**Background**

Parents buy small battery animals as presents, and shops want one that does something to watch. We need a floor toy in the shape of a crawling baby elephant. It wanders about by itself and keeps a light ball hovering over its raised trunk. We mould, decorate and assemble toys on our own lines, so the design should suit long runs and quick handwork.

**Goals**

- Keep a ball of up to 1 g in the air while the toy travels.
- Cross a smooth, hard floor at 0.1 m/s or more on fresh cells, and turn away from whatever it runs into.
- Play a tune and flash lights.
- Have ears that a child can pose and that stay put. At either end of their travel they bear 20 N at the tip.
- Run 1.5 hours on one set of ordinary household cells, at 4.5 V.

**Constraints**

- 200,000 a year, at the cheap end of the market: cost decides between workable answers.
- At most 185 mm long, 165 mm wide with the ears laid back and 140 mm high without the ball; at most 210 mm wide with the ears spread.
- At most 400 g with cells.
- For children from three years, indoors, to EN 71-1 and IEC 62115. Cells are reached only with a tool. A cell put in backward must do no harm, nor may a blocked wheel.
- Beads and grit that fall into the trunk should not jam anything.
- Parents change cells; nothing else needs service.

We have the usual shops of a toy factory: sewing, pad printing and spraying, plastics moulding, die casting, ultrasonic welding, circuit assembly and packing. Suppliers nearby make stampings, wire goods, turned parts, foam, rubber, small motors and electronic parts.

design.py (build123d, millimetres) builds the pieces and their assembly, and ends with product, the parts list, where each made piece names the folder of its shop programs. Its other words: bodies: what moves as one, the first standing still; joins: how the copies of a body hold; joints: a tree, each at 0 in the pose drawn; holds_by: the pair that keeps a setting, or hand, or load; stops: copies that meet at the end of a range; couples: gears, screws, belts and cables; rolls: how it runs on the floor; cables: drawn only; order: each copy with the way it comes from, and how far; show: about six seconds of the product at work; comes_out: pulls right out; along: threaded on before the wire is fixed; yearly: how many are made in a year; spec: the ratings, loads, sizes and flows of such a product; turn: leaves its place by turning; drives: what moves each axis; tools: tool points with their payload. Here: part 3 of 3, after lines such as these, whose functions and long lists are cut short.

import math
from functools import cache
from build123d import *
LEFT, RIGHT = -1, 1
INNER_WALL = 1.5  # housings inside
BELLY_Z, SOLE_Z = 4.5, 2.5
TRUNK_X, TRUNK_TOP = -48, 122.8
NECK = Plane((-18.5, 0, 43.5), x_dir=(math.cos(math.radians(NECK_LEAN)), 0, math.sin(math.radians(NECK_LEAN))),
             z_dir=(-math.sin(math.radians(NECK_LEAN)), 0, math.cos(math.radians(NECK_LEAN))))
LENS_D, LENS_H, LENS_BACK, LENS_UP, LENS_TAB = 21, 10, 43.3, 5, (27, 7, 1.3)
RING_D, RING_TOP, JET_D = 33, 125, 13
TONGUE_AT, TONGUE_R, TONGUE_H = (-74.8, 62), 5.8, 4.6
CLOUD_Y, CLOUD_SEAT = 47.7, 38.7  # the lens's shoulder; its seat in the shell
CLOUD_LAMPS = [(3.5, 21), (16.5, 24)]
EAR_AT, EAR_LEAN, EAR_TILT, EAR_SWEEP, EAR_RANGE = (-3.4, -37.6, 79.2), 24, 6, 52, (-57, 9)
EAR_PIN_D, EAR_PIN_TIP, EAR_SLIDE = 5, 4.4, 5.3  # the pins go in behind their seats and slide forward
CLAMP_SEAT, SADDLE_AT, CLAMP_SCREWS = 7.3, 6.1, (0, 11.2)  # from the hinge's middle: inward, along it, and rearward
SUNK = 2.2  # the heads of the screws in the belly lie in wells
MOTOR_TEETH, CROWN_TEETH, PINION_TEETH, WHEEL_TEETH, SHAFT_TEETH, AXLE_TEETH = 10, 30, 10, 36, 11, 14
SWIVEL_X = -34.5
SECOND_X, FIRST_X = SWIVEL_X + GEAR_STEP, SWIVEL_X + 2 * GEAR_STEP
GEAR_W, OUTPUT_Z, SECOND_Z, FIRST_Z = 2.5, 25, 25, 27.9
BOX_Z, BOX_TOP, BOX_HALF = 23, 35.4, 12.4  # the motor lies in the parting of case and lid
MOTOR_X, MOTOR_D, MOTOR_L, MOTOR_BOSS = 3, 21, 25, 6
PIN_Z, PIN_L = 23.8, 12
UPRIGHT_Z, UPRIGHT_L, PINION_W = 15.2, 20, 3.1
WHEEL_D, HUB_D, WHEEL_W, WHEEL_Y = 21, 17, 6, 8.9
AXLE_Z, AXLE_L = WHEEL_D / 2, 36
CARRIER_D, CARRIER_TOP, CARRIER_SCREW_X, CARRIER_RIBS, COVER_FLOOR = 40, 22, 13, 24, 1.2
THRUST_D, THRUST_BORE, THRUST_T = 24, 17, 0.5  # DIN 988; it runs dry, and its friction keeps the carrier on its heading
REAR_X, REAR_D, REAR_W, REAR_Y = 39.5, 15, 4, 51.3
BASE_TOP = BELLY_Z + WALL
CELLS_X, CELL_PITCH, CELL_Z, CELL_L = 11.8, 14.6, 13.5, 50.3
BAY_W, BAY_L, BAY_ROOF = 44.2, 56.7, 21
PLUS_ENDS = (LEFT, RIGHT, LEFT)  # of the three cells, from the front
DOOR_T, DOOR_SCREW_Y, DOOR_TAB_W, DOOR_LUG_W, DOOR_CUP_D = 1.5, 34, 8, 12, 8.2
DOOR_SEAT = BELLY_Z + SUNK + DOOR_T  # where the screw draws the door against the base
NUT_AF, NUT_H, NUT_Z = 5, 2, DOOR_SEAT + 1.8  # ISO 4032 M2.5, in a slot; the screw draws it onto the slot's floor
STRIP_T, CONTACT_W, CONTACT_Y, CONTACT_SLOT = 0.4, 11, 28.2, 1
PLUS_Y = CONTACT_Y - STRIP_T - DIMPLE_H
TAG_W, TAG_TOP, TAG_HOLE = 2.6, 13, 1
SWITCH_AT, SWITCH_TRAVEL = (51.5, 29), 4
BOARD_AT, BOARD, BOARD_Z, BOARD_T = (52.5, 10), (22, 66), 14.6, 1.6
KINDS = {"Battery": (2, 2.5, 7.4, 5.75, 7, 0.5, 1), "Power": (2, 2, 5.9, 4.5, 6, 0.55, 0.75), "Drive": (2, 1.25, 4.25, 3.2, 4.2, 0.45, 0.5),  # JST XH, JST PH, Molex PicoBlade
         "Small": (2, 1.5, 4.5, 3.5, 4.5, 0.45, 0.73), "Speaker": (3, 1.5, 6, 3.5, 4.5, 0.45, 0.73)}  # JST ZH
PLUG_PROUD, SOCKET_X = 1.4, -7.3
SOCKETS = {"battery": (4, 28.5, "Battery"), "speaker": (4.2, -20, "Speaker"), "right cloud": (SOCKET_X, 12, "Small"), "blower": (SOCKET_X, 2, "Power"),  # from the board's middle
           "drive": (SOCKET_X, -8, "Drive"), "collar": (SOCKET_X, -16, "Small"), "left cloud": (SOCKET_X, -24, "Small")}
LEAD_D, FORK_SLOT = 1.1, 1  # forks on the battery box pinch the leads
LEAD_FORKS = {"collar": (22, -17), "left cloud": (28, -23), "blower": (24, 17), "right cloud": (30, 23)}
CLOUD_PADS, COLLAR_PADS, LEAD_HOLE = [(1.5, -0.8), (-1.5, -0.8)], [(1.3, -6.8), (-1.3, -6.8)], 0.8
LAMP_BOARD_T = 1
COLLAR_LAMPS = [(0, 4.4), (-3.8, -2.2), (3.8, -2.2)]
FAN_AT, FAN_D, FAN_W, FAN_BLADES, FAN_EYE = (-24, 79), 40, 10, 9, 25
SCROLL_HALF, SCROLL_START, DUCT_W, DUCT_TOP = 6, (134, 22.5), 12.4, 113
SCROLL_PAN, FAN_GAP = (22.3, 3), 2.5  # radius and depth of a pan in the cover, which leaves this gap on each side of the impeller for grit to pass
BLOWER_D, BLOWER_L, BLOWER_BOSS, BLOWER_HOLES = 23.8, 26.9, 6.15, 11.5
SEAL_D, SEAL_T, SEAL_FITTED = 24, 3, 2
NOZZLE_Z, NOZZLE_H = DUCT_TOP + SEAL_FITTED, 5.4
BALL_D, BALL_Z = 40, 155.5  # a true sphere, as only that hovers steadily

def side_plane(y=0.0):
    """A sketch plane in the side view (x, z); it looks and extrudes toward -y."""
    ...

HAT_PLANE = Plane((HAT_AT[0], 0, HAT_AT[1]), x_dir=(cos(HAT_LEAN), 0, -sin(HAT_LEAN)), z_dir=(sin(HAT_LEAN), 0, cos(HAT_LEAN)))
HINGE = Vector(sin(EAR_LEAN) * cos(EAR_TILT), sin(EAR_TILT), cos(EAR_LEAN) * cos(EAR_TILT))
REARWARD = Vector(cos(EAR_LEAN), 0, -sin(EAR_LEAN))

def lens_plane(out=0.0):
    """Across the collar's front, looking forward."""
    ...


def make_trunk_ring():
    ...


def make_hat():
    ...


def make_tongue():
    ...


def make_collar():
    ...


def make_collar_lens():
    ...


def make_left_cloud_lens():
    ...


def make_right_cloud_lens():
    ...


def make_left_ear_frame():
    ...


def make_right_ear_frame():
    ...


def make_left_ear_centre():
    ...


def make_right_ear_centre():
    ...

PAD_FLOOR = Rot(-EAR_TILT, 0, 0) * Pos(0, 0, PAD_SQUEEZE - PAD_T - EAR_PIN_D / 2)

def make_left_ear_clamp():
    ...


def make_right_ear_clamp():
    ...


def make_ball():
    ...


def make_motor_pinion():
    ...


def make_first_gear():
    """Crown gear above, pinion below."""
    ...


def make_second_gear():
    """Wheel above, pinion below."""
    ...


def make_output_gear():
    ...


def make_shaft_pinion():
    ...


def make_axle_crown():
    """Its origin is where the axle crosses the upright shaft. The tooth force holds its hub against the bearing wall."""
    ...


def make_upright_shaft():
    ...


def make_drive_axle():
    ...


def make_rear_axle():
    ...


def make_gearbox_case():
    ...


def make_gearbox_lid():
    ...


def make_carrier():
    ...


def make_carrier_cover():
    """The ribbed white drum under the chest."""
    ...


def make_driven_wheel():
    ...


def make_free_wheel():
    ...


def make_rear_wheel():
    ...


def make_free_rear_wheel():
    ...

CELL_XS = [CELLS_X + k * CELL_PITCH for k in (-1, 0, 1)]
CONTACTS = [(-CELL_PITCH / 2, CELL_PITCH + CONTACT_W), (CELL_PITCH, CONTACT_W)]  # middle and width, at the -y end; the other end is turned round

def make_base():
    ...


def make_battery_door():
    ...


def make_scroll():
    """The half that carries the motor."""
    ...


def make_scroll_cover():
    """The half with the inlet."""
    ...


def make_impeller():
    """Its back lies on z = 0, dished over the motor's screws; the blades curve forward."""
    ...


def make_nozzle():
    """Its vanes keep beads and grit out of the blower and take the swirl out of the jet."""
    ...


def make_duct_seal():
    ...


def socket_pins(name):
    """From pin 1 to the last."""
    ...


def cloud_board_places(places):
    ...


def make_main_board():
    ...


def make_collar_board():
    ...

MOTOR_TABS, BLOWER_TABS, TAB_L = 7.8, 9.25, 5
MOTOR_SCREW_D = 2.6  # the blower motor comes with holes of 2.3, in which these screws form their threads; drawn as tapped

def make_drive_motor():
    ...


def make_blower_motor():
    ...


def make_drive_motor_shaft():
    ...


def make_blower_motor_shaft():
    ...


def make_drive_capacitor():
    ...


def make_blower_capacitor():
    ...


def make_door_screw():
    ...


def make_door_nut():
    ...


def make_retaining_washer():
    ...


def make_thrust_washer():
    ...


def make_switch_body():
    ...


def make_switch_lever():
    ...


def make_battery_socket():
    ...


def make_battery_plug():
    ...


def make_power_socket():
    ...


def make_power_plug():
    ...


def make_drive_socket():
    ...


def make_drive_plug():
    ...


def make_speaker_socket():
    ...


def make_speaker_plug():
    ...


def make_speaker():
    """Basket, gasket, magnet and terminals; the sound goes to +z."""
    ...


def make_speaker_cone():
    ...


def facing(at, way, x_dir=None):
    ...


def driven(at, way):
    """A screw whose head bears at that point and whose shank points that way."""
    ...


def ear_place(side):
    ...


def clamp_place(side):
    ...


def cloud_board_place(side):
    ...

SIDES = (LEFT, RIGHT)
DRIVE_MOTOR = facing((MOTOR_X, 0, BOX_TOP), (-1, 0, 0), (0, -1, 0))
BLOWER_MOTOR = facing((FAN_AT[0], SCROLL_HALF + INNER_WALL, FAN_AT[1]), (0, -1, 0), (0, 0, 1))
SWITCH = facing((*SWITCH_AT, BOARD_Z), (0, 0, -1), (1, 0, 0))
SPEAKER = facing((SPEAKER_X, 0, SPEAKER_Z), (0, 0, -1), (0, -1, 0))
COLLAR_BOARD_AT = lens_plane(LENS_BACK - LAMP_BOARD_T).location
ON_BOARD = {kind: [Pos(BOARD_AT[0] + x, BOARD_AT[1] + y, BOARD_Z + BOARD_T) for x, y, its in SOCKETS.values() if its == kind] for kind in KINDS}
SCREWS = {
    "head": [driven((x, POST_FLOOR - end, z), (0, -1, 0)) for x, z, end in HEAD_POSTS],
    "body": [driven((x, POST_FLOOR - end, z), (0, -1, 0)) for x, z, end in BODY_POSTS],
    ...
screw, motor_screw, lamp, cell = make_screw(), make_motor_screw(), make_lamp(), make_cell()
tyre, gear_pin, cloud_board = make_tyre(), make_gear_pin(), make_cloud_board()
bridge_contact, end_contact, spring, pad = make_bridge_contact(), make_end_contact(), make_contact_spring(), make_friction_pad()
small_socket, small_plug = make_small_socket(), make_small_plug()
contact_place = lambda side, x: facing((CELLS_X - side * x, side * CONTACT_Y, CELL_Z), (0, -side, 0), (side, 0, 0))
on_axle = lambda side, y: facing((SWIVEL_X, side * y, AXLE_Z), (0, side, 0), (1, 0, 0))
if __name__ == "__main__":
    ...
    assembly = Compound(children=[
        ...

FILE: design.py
        Pos(TRUNK_X, 0, 0) * make_trunk_ring(),  # Trunk ring-1
        HAT_PLANE.location * make_hat(),  # Hat-1
        Pos(TONGUE_AT[0], 0, TONGUE_AT[1]) * make_tongue(),  # Tongue-1
        NECK.location * make_collar(),  # Collar-1
        lens_plane(LENS_BACK).location * make_collar_lens(),  # Collar lens-1
        side_plane(-CLOUD_SEAT).location * make_left_cloud_lens(),  # Left cloud lens-1
        side_plane(CLOUD_SEAT).location * make_right_cloud_lens(),  # Right cloud lens-1
        ear_place(LEFT) * make_left_ear_frame(),  # Left ear frame-1
        ear_place(RIGHT) * make_right_ear_frame(),  # Right ear frame-1
        ear_place(LEFT) * make_left_ear_centre(),  # Left ear centre-1
        ear_place(RIGHT) * make_right_ear_centre(),  # Right ear centre-1
        clamp_place(LEFT) * make_left_ear_clamp(),  # Left ear clamp-1
        clamp_place(RIGHT) * make_right_ear_clamp(),  # Right ear clamp-1
        *[clamp_place(side) * PAD_FLOOR * Pos(0, y, 0) * pad for side in SIDES for y in (SADDLE_AT, -SADDLE_AT)],  # Friction pad
        Pos(TRUNK_X, 0, BALL_Z) * make_ball(),  # Ball-1
        Location() * make_base(),  # Base-1
        Pos(CELLS_X, 0, BELLY_Z) * make_battery_door(),  # Battery door-1
        driven((CELLS_X, DOOR_SCREW_Y, BELLY_Z + SUNK), (0, 0, 1)) * make_door_screw(),  # Door screw-1
        Pos(CELLS_X, DOOR_SCREW_Y, DOOR_SEAT) * make_retaining_washer(),  # Retaining washer-1
        facing((CELLS_X, DOOR_SCREW_Y, NUT_Z), (0, 0, 1), (0, 1, 0)) * make_door_nut(),  # Door nut-1
        *[contact_place(side, CONTACTS[0][0]) * bridge_contact for side in SIDES],  # Bridge contact
        *[contact_place(side, CONTACTS[1][0]) * end_contact for side in SIDES],  # End contact
        *[facing((x, plus * (STRIP_T - CONTACT_Y), CELL_Z), (0, plus, 0)) * spring for x, plus in zip(CELL_XS, PLUS_ENDS)],  # Contact spring
        *[facing((x, plus * (PLUS_Y - CELL_L), CELL_Z), (0, plus, 0)) * cell for x, plus in zip(CELL_XS, PLUS_ENDS)],  # Cell
        Location() * make_gearbox_case(),  # Gearbox case-1
        Location() * make_gearbox_lid(),  # Gearbox lid-1
        DRIVE_MOTOR * make_drive_motor(),  # Drive motor-1
        DRIVE_MOTOR * Pos(0, 0, -28) * make_drive_motor_shaft(),  # Drive motor shaft-1
        DRIVE_MOTOR * Pos(0, 0, -MOTOR_L - 3.2) * make_drive_capacitor(),  # Drive capacitor-1
        DRIVE_MOTOR * Pos(0, 0, 3.4) * make_motor_pinion(),  # Motor pinion-1
        Pos(FIRST_X, 0, FIRST_Z) * make_first_gear(),  # First gear-1
        Pos(SECOND_X, 0, SECOND_Z) * make_second_gear(),  # Second gear-1
        Pos(SWIVEL_X, 0, OUTPUT_Z) * make_output_gear(),  # Output gear-1
        *[Pos(x, 0, PIN_Z) * gear_pin for x in (FIRST_X, SECOND_X)],  # Gear pin
        Pos(SWIVEL_X, 0, UPRIGHT_Z) * make_upright_shaft(),  # Upright shaft-1
        Pos(SWIVEL_X, 0, UPRIGHT_Z) * make_shaft_pinion(),  # Shaft pinion-1
        Pos(SWIVEL_X, 0, BOX_Z - THRUST_T) * make_thrust_washer(),  # Thrust washer-1
        Pos(SWIVEL_X, 0, 0) * make_carrier(),  # Carrier-1
        Pos(SWIVEL_X, 0, 0) * make_carrier_cover(),  # Carrier cover-1
        on_axle(RIGHT, -AXLE_L / 2) * make_drive_axle(),  # Drive axle-1
        on_axle(LEFT, 0) * make_axle_crown(),  # Axle crown-1
        on_axle(RIGHT, WHEEL_Y) * make_driven_wheel(),  # Driven wheel-1
        on_axle(LEFT, WHEEL_Y) * make_free_wheel(),  # Free wheel-1
        *[on_axle(side, WHEEL_Y + 0.9) * tyre for side in SIDES],  # Tyre
        facing((REAR_X, -REAR_Y, REAR_D / 2), (0, 1, 0)) * make_rear_axle(),  # Rear axle-1
        facing((REAR_X, -REAR_Y, REAR_D / 2), (0, 1, 0), (1, 0, 0)) * make_rear_wheel(),  # Rear wheel-1
        facing((REAR_X, REAR_Y, REAR_D / 2), (0, -1, 0), (1, 0, 0)) * make_free_rear_wheel(),  # Free rear wheel-1
        Location() * make_scroll(),  # Scroll-1
        Location() * make_scroll_cover(),  # Scroll cover-1
        BLOWER_MOTOR * make_blower_motor(),  # Blower motor-1
        BLOWER_MOTOR * Pos(0, 0, -29.4) * make_blower_motor_shaft(),  # Blower motor shaft-1
        BLOWER_MOTOR * Pos(0, 0, -BLOWER_L - 2.4) * make_blower_capacitor(),  # Blower capacitor-1
        *[BLOWER_MOTOR * Pos(0, side * BLOWER_HOLES / 2, INNER_WALL) * motor_screw for side in SIDES],  # Motor screw
        BLOWER_MOTOR * Pos(0, 0, INNER_WALL + FAN_GAP) * make_impeller(),  # Impeller-1
        Pos(TRUNK_X, 0, DUCT_TOP - (SEAL_T - SEAL_FITTED) / 2) * make_duct_seal(),  # Duct seal-1
        Pos(TRUNK_X, 0, NOZZLE_Z) * make_nozzle(),  # Nozzle-1
        Pos(*BOARD_AT, BOARD_Z) * make_main_board(),  # Main board-1
        ON_BOARD["Battery"][0] * make_battery_socket(),  # Battery socket-1
        ON_BOARD["Battery"][0] * make_battery_plug(),  # Battery plug-1
        ON_BOARD["Power"][0] * make_power_socket(),  # Power socket-1
        ON_BOARD["Power"][0] * make_power_plug(),  # Power plug-1
        ON_BOARD["Drive"][0] * make_drive_socket(),  # Drive socket-1
        ON_BOARD["Drive"][0] * make_drive_plug(),  # Drive plug-1
        ON_BOARD["Speaker"][0] * make_speaker_socket(),  # Speaker socket-1
        ON_BOARD["Speaker"][0] * make_speaker_plug(),  # Speaker plug-1
        *[place * small_socket for place in ON_BOARD["Small"]],  # Small socket
        *[place * small_plug for place in ON_BOARD["Small"]],  # Small plug
        SWITCH * make_switch_body(),  # Switch body-1
        SWITCH * make_switch_lever(),  # Switch lever-1
        SPEAKER * make_speaker(),  # Speaker-1
        SPEAKER * make_speaker_cone(),  # Speaker cone-1
        COLLAR_BOARD_AT * make_collar_board(),  # Collar board-1
        *[cloud_board_place(side) * cloud_board for side in SIDES],  # Cloud board
        COLLAR_BOARD_AT * Pos(*COLLAR_LAMPS[2], LAMP_BOARD_T) * lamp,  # Green lamp-1
        COLLAR_BOARD_AT * Pos(*COLLAR_LAMPS[1], LAMP_BOARD_T) * lamp,  # Red lamp-1
        COLLAR_BOARD_AT * Pos(*COLLAR_LAMPS[0], LAMP_BOARD_T) * lamp,  # Blue lamp-1
        *[cloud_board_place(side) * Pos(x, y, LAMP_BOARD_T) * lamp for side in SIDES for x, y in cloud_board_places(CLOUD_LAMPS)],  # Blue lamp
        *[place * screw for places in SCREWS.values() for place in places],  # Screw
    ])


# ---------------------------------------------------------------- the product

PINK, DEEP_PINK, WHITE = "#f9b4c6 plastic", "#ee4670 plastic", "white plastic"
DRIVE_MOTOR_NAME = "brushed DC toy motor RE-140 type, 21 x 25, knurled shaft, 1.5 to 6 V, 7400 rpm free at 4.5 V, 0.2 A loaded"
BLOWER_MOTOR_NAME = "brushed DC toy motor RE-260 type, 23.8 x 26.9, knurled shaft, 1.5 to 4.5 V, 10300 rpm free at 4.5 V, 0.4 A loaded"
SWITCH_NAME, SPEAKER_NAME = "slide switch SPDT, 2 A, 12.7 x 6.9, 4 mm travel, lever 4", "small loudspeaker 28 x 5, 8 ohm, 0.5 W"
FROM_ABOVE, FROM_BELOW, FROM_LEFT, FROM_RIGHT = [0, 0, 1], [0, 0, -1], [0, -1, 0], [0, 1, 0]


def made(material, finish, *names, **more):
    return {name: {"folder": name.lower().replace(" ", "_"), "material": material, "finish": finish, **more} for name in names}


def bought(name, material, finish, grams, **more):
    return {"bought": name, "material": material, "finish": finish, "grams": grams, **more}


def screws(where):
    before = sum(len(places) for _, places in list(SCREWS.items())[:list(SCREWS).index(where)])
    return [f"Screw-{before + k + 1}" for k in range(len(SCREWS[where]))]


def put(copies, way=None, travel=30):
    step = {"put": [copies] if isinstance(copies, str) else copies}
    return {**step, "from": list(way), "travel": travel} if way else step


def group(name, *steps):
    return {"group": name, "steps": list(steps)}


def hinge(name, on, at, axis, **more):
    return {"name": name, "type": "hinge", "on": on, "moves": name, "at": list(at), "axis": list(axis), **more}


def ear_hinge(side):
    """Its middle, and the axis about which the ear swings back."""
    return [EAR_AT[0], -side * EAR_AT[1], EAR_AT[2]], [-side * HINGE.X, HINGE.Y, -side * HINGE.Z]


def head_half(side, hand, number):
    at, axis = ear_hinge(side)
    back = REARWARD * EAR_SLIDE + Vector(0, -side * 1.6, 0)
    return [group(f"{hand} ear", put(f"{hand} ear frame-1"), put(f"{hand} ear centre-1", ear_place(side).z_axis.direction * -side, 10)),
            group(f"{hand} clamp", put(f"{hand} ear clamp-1"), put([f"Friction pad-{2 * number - k}" for k in (1, 0)], [0, side, 0], 8)),
            group(f"{hand} head", put(f"{hand} head shell-1"),
                  {"put": [f"@{hand} ear"], "turn": {"at": at, "axis": axis, "angle": 2 - EAR_SWEEP}, "path": [list(back), [0, side * 25, 0]]},
                  put(f"@{hand} clamp", [0, -side, 0]), put(screws(f"{hand.lower()} ear"), [0, -side, 0]))]


def body_half(side, hand, number):
    inside, lamps = [0, -side, 0], [f"Blue lamp-{2 * number + k}" for k in (0, 1)]
    return [group(f"{hand} foreleg", put(f"{hand} leg-1"), put(f"{hand} instep-1", inside, 15)),
            group(f"{hand} lamps", put(f"Cloud board-{number}"), put(lamps, [0, side, 0], 8)),
            group(f"{hand} body", put(f"{hand} body shell-1"), put(f"@{hand} foreleg", [0, side, 0]), put(screws(f"{hand.lower()} leg"), inside),
                  put(f"{hand} cloud lens-1", inside), put(f"@{hand} lamps", inside), put(screws(f"{hand.lower()} cloud"), inside))]


def lead(d, colour, start, away, way, name, number):
    """A lead from a terminal, which it leaves in the direction `away`, along the way and down into its plug on the main board."""
    x, y = socket_pins(name)[-number]
    end = Vector(BOARD_AT[0] + x, BOARD_AT[1] + y, BOARD_Z + BOARD_T + KINDS[SOCKETS[name][2]][4] + PLUG_PROUD)
    points = [Vector(start), *map(Vector, way), end]
    ways = [Vector(away), *((b - a).normalized() for a, b in zip(points, points[2:])), Vector(0, 0, -1)]
    return {"d": d, "finish": f"{colour} plastic", "through": [["frame", list(p), list(w)] for p, w in zip(points, ways)]}


def pair(d, name, starts, away, way, apart, detour=()):
    """The two leads of one load, side by side, and in their fork one over the other. The red one makes a detour first."""
    beside = lambda point, k: Vector(point) + Vector((0, 0, d + 0.1) if point in FORK.get(name, ()) else apart) * (0.5 - k)
    return [lead(d, colour, start, away, [*own, *(beside(point, k) for point in way)], name, k)
            for k, (colour, start, own) in enumerate(zip(("red", "black"), starts, (detour, ())))]


def spots(place, points, z=0.0):
    return [(place * Pos(x, y, z)).position for x, y in points]


SPRUNG = {"Contact spring-1": "End contact-2", "Contact spring-2": "Bridge contact-1", "Contact spring-3": "Bridge contact-2"}
TAG_Z = CELL_Z + TAG_TOP - 1.4
FORK = {name: [(x + step, y, BAY_ROOF + INNER_WALL + 3) for step in (-3.5, 0, 3.5)] for name, (x, y) in LEAD_FORKS.items()}
SOCKET_COPIES, PLUG_COPIES = ([f"{kind} {half}-{k + 1}" for kind in KINDS for k in range(len(ON_BOARD[kind]))] for half in ("socket", "plug"))

product = {
    "name": "Walking elephant with floating ball",
    "yearly": 200000,
    "pieces": {
        **made("ABS", PINK, "Left body shell", "Right body shell", "Left head shell", "Right head shell", "Left leg", "Right leg", "Left instep", "Right instep",
               "Left ear frame", "Right ear frame", "Left ear clamp", "Right ear clamp", "Base", "Battery door"),
        **made("ABS", DEEP_PINK, "Trunk ring", "Hat", "Tongue", "Collar", "Left ear centre", "Right ear centre", "Nozzle"),
        **made("ABS", "clear", "Collar lens"),
        **made("ABS", "translucent #1c9be8 plastic", "Left cloud lens", "Right cloud lens"),
        **made("foam", "white", "Ball"),  # expanded polystyrene of 20 g/l: 0.7 g, not the 5 g of common foam; a second ball is packed as a spare
        **made("ABS", WHITE, "Gearbox case", "Gearbox lid", "Carrier", "Carrier cover", "Driven wheel", "Free wheel", "Scroll", "Scroll cover", "Impeller"),
        **made("acetal (POM)", WHITE, "Motor pinion", "First gear", "Second gear", "Output gear", "Shaft pinion", "Axle crown"),
        **made("TPE", "grey rubber", "Tyre"),
        **made("PP", PINK, "Rear wheel", "Free rear wheel"),
        **made("cold-heading steel C10C", "nickel", "Upright shaft", "Drive axle", "Rear axle"),
        **made("steel DC01", "nickel", "Bridge contact", "End contact", set=True),
        **made("spring steel", "nickel", "Contact spring"),
        **made("foam", "dark grey", "Duct seal"),
        **made("rubber EPDM", "black rubber", "Friction pad"),
        **made("FR4", "green", "Main board"),
        **made("FR4", "white", "Collar board", "Cloud board"),
        "Drive motor": bought(DRIVE_MOTOR_NAME, "steel", "zinc steel", 18),
        "Drive motor shaft": bought(DRIVE_MOTOR_NAME, "steel", "steel", 1),
        "Blower motor": bought(BLOWER_MOTOR_NAME, "steel", "zinc steel", 27, threads=[
            {"male": False, "d": MOTOR_SCREW_D, "pitch": 0.45, "from": [0, side * BLOWER_HOLES / 2, 0], "to": [0, side * BLOWER_HOLES / 2, -4]} for side in SIDES]),
        "Blower motor shaft": bought(BLOWER_MOTOR_NAME, "steel", "steel", 1),
        "Drive capacitor": bought("ceramic disc capacitor 100 nF 50 V", "ceramic", "#c8742c plastic", 0.1),
        "Blower capacitor": bought("ceramic disc capacitor 100 nF 50 V, long leads", "ceramic", "#c8742c plastic", 0.1),
        "Switch body": bought(SWITCH_NAME, "zinc steel", "zinc steel", 1.54),
        "Switch lever": bought(SWITCH_NAME, "pom", "black plastic", 0.3),
        "Speaker": bought(SPEAKER_NAME, "zinc steel", "zinc steel", 5.3),
        "Speaker cone": bought(SPEAKER_NAME, "polyester film", "black", 0.16, flexible=True),
        **{f"{colour} lamp": bought(f"flashing LED 3 mm, {colour.lower()}, 20 mA", "epoxy", f"{colour.lower()} plastic", 0.1) for colour in ("Red", "Green", "Blue")},
        "Battery socket": bought("JST XH header B2B-XH-A, 2 pins, 3 A", "PA6", WHITE, 0.25),
        "Battery plug": bought("JST XH housing XHP-2 with crimp contacts, 3 A", "PA6", WHITE, 0.15),
        "Drive socket": bought("Molex PicoBlade header 53047-0210, 2 pins, 1 A", "PA6", WHITE, 0.05),
        "Drive plug": bought("Molex PicoBlade housing 51021-0200 with crimp contacts, 1 A", "PA6", WHITE, 0.04),
        "Speaker socket": bought("JST ZH header B3B-ZR, 3 pins, 1 A", "PA6", WHITE, 0.09),
        "Speaker plug": bought("JST ZH housing ZHR-3 with crimp contacts, 1 A", "PA6", WHITE, 0.06),
        "Power socket": bought("JST PH header B2B-PH-K, 2 pins, 2 A", "PA6", WHITE, 0.15),
        "Power plug": bought("JST PH housing PHR-2 with crimp contacts, 2 A", "PA6", WHITE, 0.1),
        "Small socket": bought("JST ZH header B2B-ZR, 2 pins, 1 A", "PA6", WHITE, 0.07),
        "Small plug": bought("JST ZH housing ZHR-2 with crimp contacts, 1 A", "PA6", WHITE, 0.05),
        "Cell": {"bought": "CELL AA"},
        "Screw": {"bought": "TAPPING 2.3x8"},
        "Motor screw": bought("thread-forming pan head screw for steel, M2.6 x 4", "steel", "zinc steel", 0.3,
                              threads=[{"male": True, "d": MOTOR_SCREW_D, "pitch": 0.45, "from": [0, 0, 0], "to": [0, 0, -4]}]),
        "Door screw": {"bought": "ISO7045 M2.5x6"},
        "Door nut": {"bought": "ISO4032 M2.5"},
        "Retaining washer": bought("nylon retaining washer for M2.5, 5 x 0.5", "PA6", WHITE, 0.01),
        "Thrust washer": bought("shim ring 17 x 24 x 0.5, steel, DIN 988", "steel", "steel", 0.88),
        "Gear pin": {"bought": "ISO2338 2x12"},
    },

    "bodies": {
        "frame": ["Base-1"],
        "swivel": ["Carrier-1", "Carrier cover-1", *screws("carrier")],
        "axle": ["Drive axle-1", "Axle crown-1", "Driven wheel-1", "Tyre-2"],
        "free wheel": ["Free wheel-1", "Tyre-1"],
        "output": ["Upright shaft-1", "Output gear-1", "Shaft pinion-1"],
        "second gear": ["Second gear-1"],
        "first gear": ["First gear-1"],
        "drive rotor": ["Drive motor shaft-1", "Motor pinion-1"],
        "rear axle": ["Rear axle-1", "Rear wheel-1"],
        "free rear wheel": ["Free rear wheel-1"],
        "impeller": ["Blower motor shaft-1", "Impeller-1"],
        "left ear": ["Left ear frame-1", "Left ear centre-1"],
        "right ear": ["Right ear frame-1", "Right ear centre-1"],
        "switch": ["Switch lever-1"],
        "ball": ["Ball-1"],
    },
    "joins": [
        *[[a, b, "press"] for a, b in (
            ("Motor pinion-1", "Drive motor shaft-1"), ("Impeller-1", "Blower motor shaft-1"), ("Output gear-1", "Upright shaft-1"), ("Shaft pinion-1", "Upright shaft-1"),
            ("Axle crown-1", "Drive axle-1"), ("Driven wheel-1", "Drive axle-1"), ("Rear wheel-1", "Rear axle-1"))],
        ["Tyre-1", "Free wheel-1", "press"], ["Tyre-2", "Driven wheel-1", "press"],  # stretched on by hand
        ["Door nut-1", "Base-1", "press"],
        *[[spring, plate, "solder"] for spring, plate in SPRUNG.items()],
        *[[f"{kind} contact-{k}", "Base-1", "stake"] for kind in ("Bridge", "End") for k in (1, 2)],
        *[[f"{hand} {a}-1", f"{hand} {b}-1", "glue"] for hand in ("Left", "Right") for a, b in (("instep", "leg"), ("ear centre", "ear frame"))],
        *[[f"Friction pad-{k}", f"{hand} ear clamp-1", "glue"] for k, hand in enumerate(("Left", "Left", "Right", "Right"), 1)],
        *[[header, "Main board-1", "solder"] for header in SOCKET_COPIES],
        *[[housing, header, "press"] for header, housing in zip(SOCKET_COPIES, PLUG_COPIES)],  # friction locks, which pull out by hand
        ["Trunk ring-1", "Left head shell-1", "glue"], ["Trunk ring-1", "Right head shell-1", "glue"],  # shuts the head's small parts in for good
        ["Speaker-1", "Base-1", "glue"],
        *[[a, b, "solder"] for a, b in (
            ("Switch body-1", "Main board-1"), ("Drive capacitor-1", "Drive motor-1"), ("Blower capacitor-1", "Blower motor-1"),
            *[(f"{colour} lamp-1", "Collar board-1") for colour in ("Red", "Green", "Blue")], *[(f"Blue lamp-{k}", f"Cloud board-{k // 2}") for k in (2, 3, 4, 5)])],
    ],
    "joints": [
        # Bump-and-go is a differential. The shaft's torque and the driven wheel's pull both try to turn the carrier to the left:
        # with 2 mN m in free travel, which the 7 mN m of thrust washer and tyres hold, and with up to 16 mN m at an obstacle.
        # One rear wheel runs free, so a curve adds no skidding to the 2 mN m.
        # The carrier runs on the output shaft, and its angle is counted from that.
        hinge("output", "frame", (SWIVEL_X, 0, BOX_Z), (0, 0, 1)),
        hinge("swivel", "output", (SWIVEL_X, 0, CARRIER_TOP), (0, 0, 1)),
        hinge("axle", "swivel", (SWIVEL_X, 0, AXLE_Z), (0, -1, 0)),
        hinge("free wheel", "swivel", (SWIVEL_X, -WHEEL_Y - WHEEL_W / 2, AXLE_Z), (0, -1, 0)),  # it runs on the drive axle's end
        hinge("second gear", "frame", (SECOND_X, 0, SECOND_Z + 3), (0, 0, 1)),
        hinge("first gear", "frame", (FIRST_X, 0, FIRST_Z + 3), (0, 0, 1)),
        hinge("drive rotor", "frame", (MOTOR_X, 0, BOX_TOP), (1, 0, 0)),
        hinge("rear axle", "frame", (REAR_X, 0, REAR_D / 2), (0, -1, 0)),
        hinge("free rear wheel", "frame", (REAR_X, REAR_Y - REAR_W / 2, REAR_D / 2), (0, -1, 0)),  # it runs on the rear axle's end
        hinge("impeller", "frame", (FAN_AT[0], SCROLL_HALF + INNER_WALL, FAN_AT[1]), (0, 1, 0)),
        hinge("left ear", "frame", *ear_hinge(LEFT), range=list(EAR_RANGE), holds_by=["Friction pad-1", "Left ear frame-1"]),
        hinge("right ear", "frame", *ear_hinge(RIGHT), range=list(EAR_RANGE), holds_by=["Friction pad-3", "Right ear frame-1"]),
        {"name": "switch", "type": "slide", "on": "frame", "moves": "switch", "at": [*SWITCH_AT, BASE_TOP], "axis": [1, 0, 0], "range": [0, SWITCH_TRAVEL]},
        # the ball is loose: the jet carries and centres it, and without the jet it lies on the trunk ring
        {"name": "ball", "type": "slide", "on": "frame", "moves": "ball", "at": [TRUNK_X, 0, BALL_Z], "axis": [0, 0, 1], "range": [-12, 30], "holds_by": "load", "comes_out": True},
    ],
    "stops": [{"joint": f"{hand.lower()} ear", "at": at, "between": [f"{hand} ear frame-1", f"{hand} {stop}-1"]}
              for hand in ("Left", "Right") for at, stop in zip(EAR_RANGE, ("ear clamp", "head shell"))],
    "couples": [
        {"follows": "axle", "drive": "swivel", "ratio": -SHAFT_TEETH / AXLE_TEETH, "between": ["Axle crown-1", "Shaft pinion-1"]},
        {"follows": "second gear", "drive": "output", "ratio": -WHEEL_TEETH / PINION_TEETH, "between": ["Second gear-1", "Output gear-1"]},
        {"follows": "first gear", "drive": "second gear", "ratio": -WHEEL_TEETH / PINION_TEETH, "between": ["First gear-1", "Second gear-1"]},
        {"follows": "drive rotor", "drive": "first gear", "ratio": CROWN_TEETH / MOTOR_TEETH, "between": ["Motor pinion-1", "First gear-1"]},
    ],
    # The drive motor gives 0.65 mN m at 5700 rpm, 2.9 mN m stalled, through 38.9 : 1 at 67 %.
    "drives": [
        {"joint": "output", "by": ["Drive motor-1", "Drive motor shaft-1"], "rated": 0.017, "peak": 0.075, "speed": 880},
        {"joint": "impeller", "by": ["Blower motor-1", "Blower motor shaft-1"], "rated": 0.001, "peak": 0.007, "speed": 54000},
    ],
    "tools": [{"on": "Trunk ring-1", "at": [TRUNK_X, 0, RING_TOP], "payload_kg": 0.001}],  # the ball, on a jet of 11 m/s and 19 mN
    "rolls": {"along": [-1, 0, 0], "wheels": [["axle", "Tyre-2"], ["free wheel", "Tyre-1"], ["rear axle", "Rear wheel-1"], ["free rear wheel", "Free rear wheel-1"]], "driven_by": "axle"},
    # Supply: one rail of 4.5 V, 0.75 A running and 2.35 A with both motors stalled, from three AA cells through a resettable fuse
    # (holds 1 A, trips by 1.8 A) and the switch (the only stop). A reversed cell makes no contact.
    # On the rail, each by its own pair of 26 AWG and its plug on the main board: drive motor (0.2 A, 0.6 A stalled, behind its own resettable
    # fuse that holds 0.25 A and trips by 0.5 A, and a cut-out that opens after 1 s above 0.3 A), blower motor (0.4 A, 1.6 A stalled, through the neck, behind a fuse that holds 0.5 A and trips by 1 A),
    # collar lamps (22 mA) and the two clouds' lamps (14 mA each).
    # The speaker (0.1 A on average, 30 AWG) hangs on the melody chip's transistor.
    # The pairs from head, collar and clouds each have a loop behind the carrier, so that they are plugged with the base let down by 55 mm.
    "cables": [
        lead(LEAD_D, "red", (CELL_XS[2], -CONTACT_Y, TAG_Z), (0.3, -1, 0), [(32, -32, 24), (38, -24, 20.5), (38.3, 0, 19.5), (38.3, 20, 19.5), (43, 29, 25), (54, 36, 31)], "battery", 0),
        lead(LEAD_D, "black", (CELL_XS[0], CONTACT_Y - STRIP_T, TAG_Z), (0.3, -1, 0), [(4, 24.5, 24), (18, 27, 23.5), (33, 28.5, 24), (43, 34, 28), (51.5, 38, 31)], "battery", 1),
        *[lead(LEAD_D, colour, (MOTOR_X + MOTOR_L + TAB_L, y, BOX_TOP), (1, 0, 0), [way], "drive", number) for number, (colour, y, way) in
          enumerate((("red", MOTOR_TABS, (43, 5, 31.5)), ("black", -MOTOR_TABS, (41.5, -2, 32.5))))],
        *pair(LEAD_D, "blower", spots(BLOWER_MOTOR, [(BLOWER_TABS, -1.45), (-BLOWER_TABS, -1.45)], -BLOWER_L - 4), (1, 0, -0.6),
              [(-19, 38.5, 63), (-15, 27, 53), (-6, 23, 44), (10, 23.5, 43), (24, 23, 42), (29, 22, 36), (21, 21.5, 31.5), (9, 20.5, 35), (1, 19, 32), (5, 17, 26), *FORK["blower"],
               (34, 15.5, 27.5), (42, 12.5, 30)], (0.8, 1.2, 0), detour=[(-17, 38.8, 81), (-17, 39.5, 72)]),
        *pair(0.8, "speaker", spots(SPEAKER, [(-1.3, -8.9), (1.3, -8.9)], -3.7), (0, 0, 1), [(65.5, -0.5, 18), (64, -4, 25), (59, -8.5, 28)], (1.2, 1.6, 0)),
        *pair(LEAD_D, "collar", spots(COLLAR_BOARD_AT, COLLAR_PADS), NECK.x_dir,
              [(-55.3, -3, 31), (-53, -7.5, 30.8), (-50.6, -12.5, 29.6), (-38, -23, 26), (-14, -26, 28), (2, -25, 31), (12, -23, 37), (7, -21, 43), (-2, -19, 39), (-2, -17.5, 30), (7, -17, 25.5),
               *FORK["collar"], (34, -14.5, 27), (42, -7.5, 28.5)], (-0.7, -1.1, 0)),
        *[cable for hand, side, last in (("left", LEFT, [(37, -21, 27), (42.5, -15.5, 28.5)]), ("right", RIGHT, [(37, 22.5, 27.5), (42.5, 22, 28.5)])) for cable in
          pair(LEAD_D, f"{hand} cloud", spots(cloud_board_place(side), CLOUD_PADS), (0, -side, 0),
               [(x, side * y, z) for x, y, z in ((13, 32.5, 20), (21, 33, 28), (25, 33, 36), (18, 31, 41), (11, 28.5, 35), (14, 24, 27.5))] + [*FORK[f"{hand} cloud"], *last], (-0.4 * side, 1.2, 0))],
    ],
    "order": [
        group("driven wheel", put("Driven wheel-1"), put("Tyre-2", FROM_RIGHT, 12)),
        group("free wheel", put("Free wheel-1"), put("Tyre-1", FROM_LEFT, 12)),
        group("axle", put("Drive axle-1"), put("Axle crown-1", FROM_LEFT, 28), put("@driven wheel", FROM_RIGHT, 15), put("@free wheel", FROM_LEFT, 15)),
        group("rear axle", put("Rear axle-1"), put("Free rear wheel-1", FROM_LEFT, 110)),
        group("output", put("Upright shaft-1"), put("Output gear-1", FROM_ABOVE, 15)),
        group("drive motor", put(["Drive motor-1", "Drive motor shaft-1"]), put("Motor pinion-1", [-1, 0, 0], 10), put("Drive capacitor-1", FROM_ABOVE, 10)),
        group("gearbox", put("Gearbox case-1"), put("Thrust washer-1", FROM_BELOW, 8), put("Carrier-1", FROM_BELOW, 10), put("@output", FROM_ABOVE),
              put("Shaft pinion-1", FROM_BELOW, 12), put("@axle", FROM_BELOW, 20), put("Carrier cover-1", FROM_BELOW, 15), put(screws("carrier"), FROM_BELOW),
              put(["Gear pin-1", "Gear pin-2"], FROM_ABOVE, 15), put("Second gear-1", FROM_ABOVE, 15), put("First gear-1", FROM_ABOVE, 15),
              put("@drive motor", FROM_ABOVE), put("Gearbox lid-1", FROM_ABOVE, 20), put(screws("lid"), FROM_ABOVE)),
        group("board", put("Main board-1"), put(SOCKET_COPIES, FROM_ABOVE, 8), put(["Switch body-1", "Switch lever-1"], FROM_BELOW, 8)),
        *[group(plate, put(plate), put(spring, [0, plus, 0], 8)) for (spring, plate), plus in zip(SPRUNG.items(), PLUS_ENDS)],
        group("chassis", put("Base-1"), put("Door nut-1", FROM_RIGHT, 10), put("End contact-1", FROM_BELOW), *[put(f"@{plate}", FROM_BELOW) for plate in SPRUNG.values()],
              put(["Speaker-1", "Speaker cone-1"], FROM_ABOVE, 15), put("@board", FROM_ABOVE, 20), put(screws("board"), FROM_ABOVE),
              put("@rear axle", FROM_RIGHT, 115), put("Rear wheel-1", FROM_LEFT, 12),
              put("@gearbox", FROM_ABOVE, 40), put(screws("gearbox"), FROM_ABOVE),
              put(PLUG_COPIES, FROM_ABOVE, 10)),  # the four from the shells go in last, with the chassis held under the body
        group("blower", put("Scroll-1"), put(["Blower motor-1", "Blower motor shaft-1"], FROM_RIGHT), put(["Motor screw-1", "Motor screw-2"], FROM_LEFT, 15),
              put("Blower capacitor-1", [-1, 0, 0], 15), put("Impeller-1", FROM_LEFT, 15), put("Scroll cover-1", FROM_LEFT, 15), put(screws("scroll"), FROM_LEFT)),
        *head_half(LEFT, "Left", 1), *head_half(RIGHT, "Right", 2),
        group("collar lamps", put("Collar board-1"), put(["Red lamp-1", "Green lamp-1", "Blue lamp-1"], -NECK.x_dir, 8), put("Collar lens-1", -NECK.x_dir, 10)),
        group("collar", put("Collar-1"), put("@collar lamps", -NECK.z_dir, 25)),
        group("head", put("@Right head"), put("@blower", FROM_LEFT, 50), put(["Hat-1", "Tongue-1"], FROM_LEFT), put("@Left head", FROM_LEFT, 40), put(screws("head"), FROM_RIGHT, 85),
              put("Duct seal-1", FROM_ABOVE, 15), put("Nozzle-1", FROM_ABOVE, 15), put("Trunk ring-1", FROM_ABOVE, 15), put("@collar", -NECK.z_dir)),
        *body_half(LEFT, "Left", 1), *body_half(RIGHT, "Right", 2),
        put("@Right body"), {"put": ["@head"], "path": [[0, -20, 0], [0, 0, 45]]}, {"put": ["@Left body"], "path": [[0, -18, 0], [0, -6, -2], [0, 0, -45], [0, -45, 0]]}, put(screws("body"), FROM_RIGHT, 85),
        put("@chassis", FROM_BELOW, 55), put(screws("base"), FROM_BELOW), *[put(f"Cell-{k}", FROM_BELOW) for k in (1, 2, 3)], put("Retaining washer-1", FROM_BELOW, 10),
        {"put": ["Battery door-1"], "turn": {"at": [CELLS_X, -BAY_L / 2 - INNER_WALL, BASE_TOP], "axis": [-1, 0, 0], "angle": 5}, "path": [[0, 4.5, -0.5], [0, 0, -15]]},
        put("Door screw-1", FROM_BELOW), put("Ball-1", FROM_ABOVE),
    ],
    "show": [
        {"light": True, "move": {"impeller": 1440, "ball": 18}, "seconds": 1},
        {"move": {"output": 720, "swivel": -720, "impeller": 3600, "ball": 8, "left ear": -35, "right ear": -35}, "seconds": 1.5, "steady": True},
        {"move": {"output": 900, "impeller": 5040, "ball": 24}, "seconds": 1},
        {"move": {"output": 1080, "impeller": 6480, "ball": 10, "left ear": 0, "right ear": 0}, "seconds": 1},
        {"move": {"output": 1800, "swivel": -1440, "impeller": 8640, "ball": 0}, "seconds": 1.5, "steady": True},
    ],
    "spec": {
        "size": [160, 150, None],
        "grams": 310,
        "volts": 4.5, "watts": 3.4, "run_hours": 1.5,
        "flows": [{"of": "air", "bar": 0.002, "in": [CELLS_X - 14.8, -37, BELLY_Z + 0.8], "out": [TRUNK_X + 2, 2, RING_TOP - 1.5]}],
    },
}
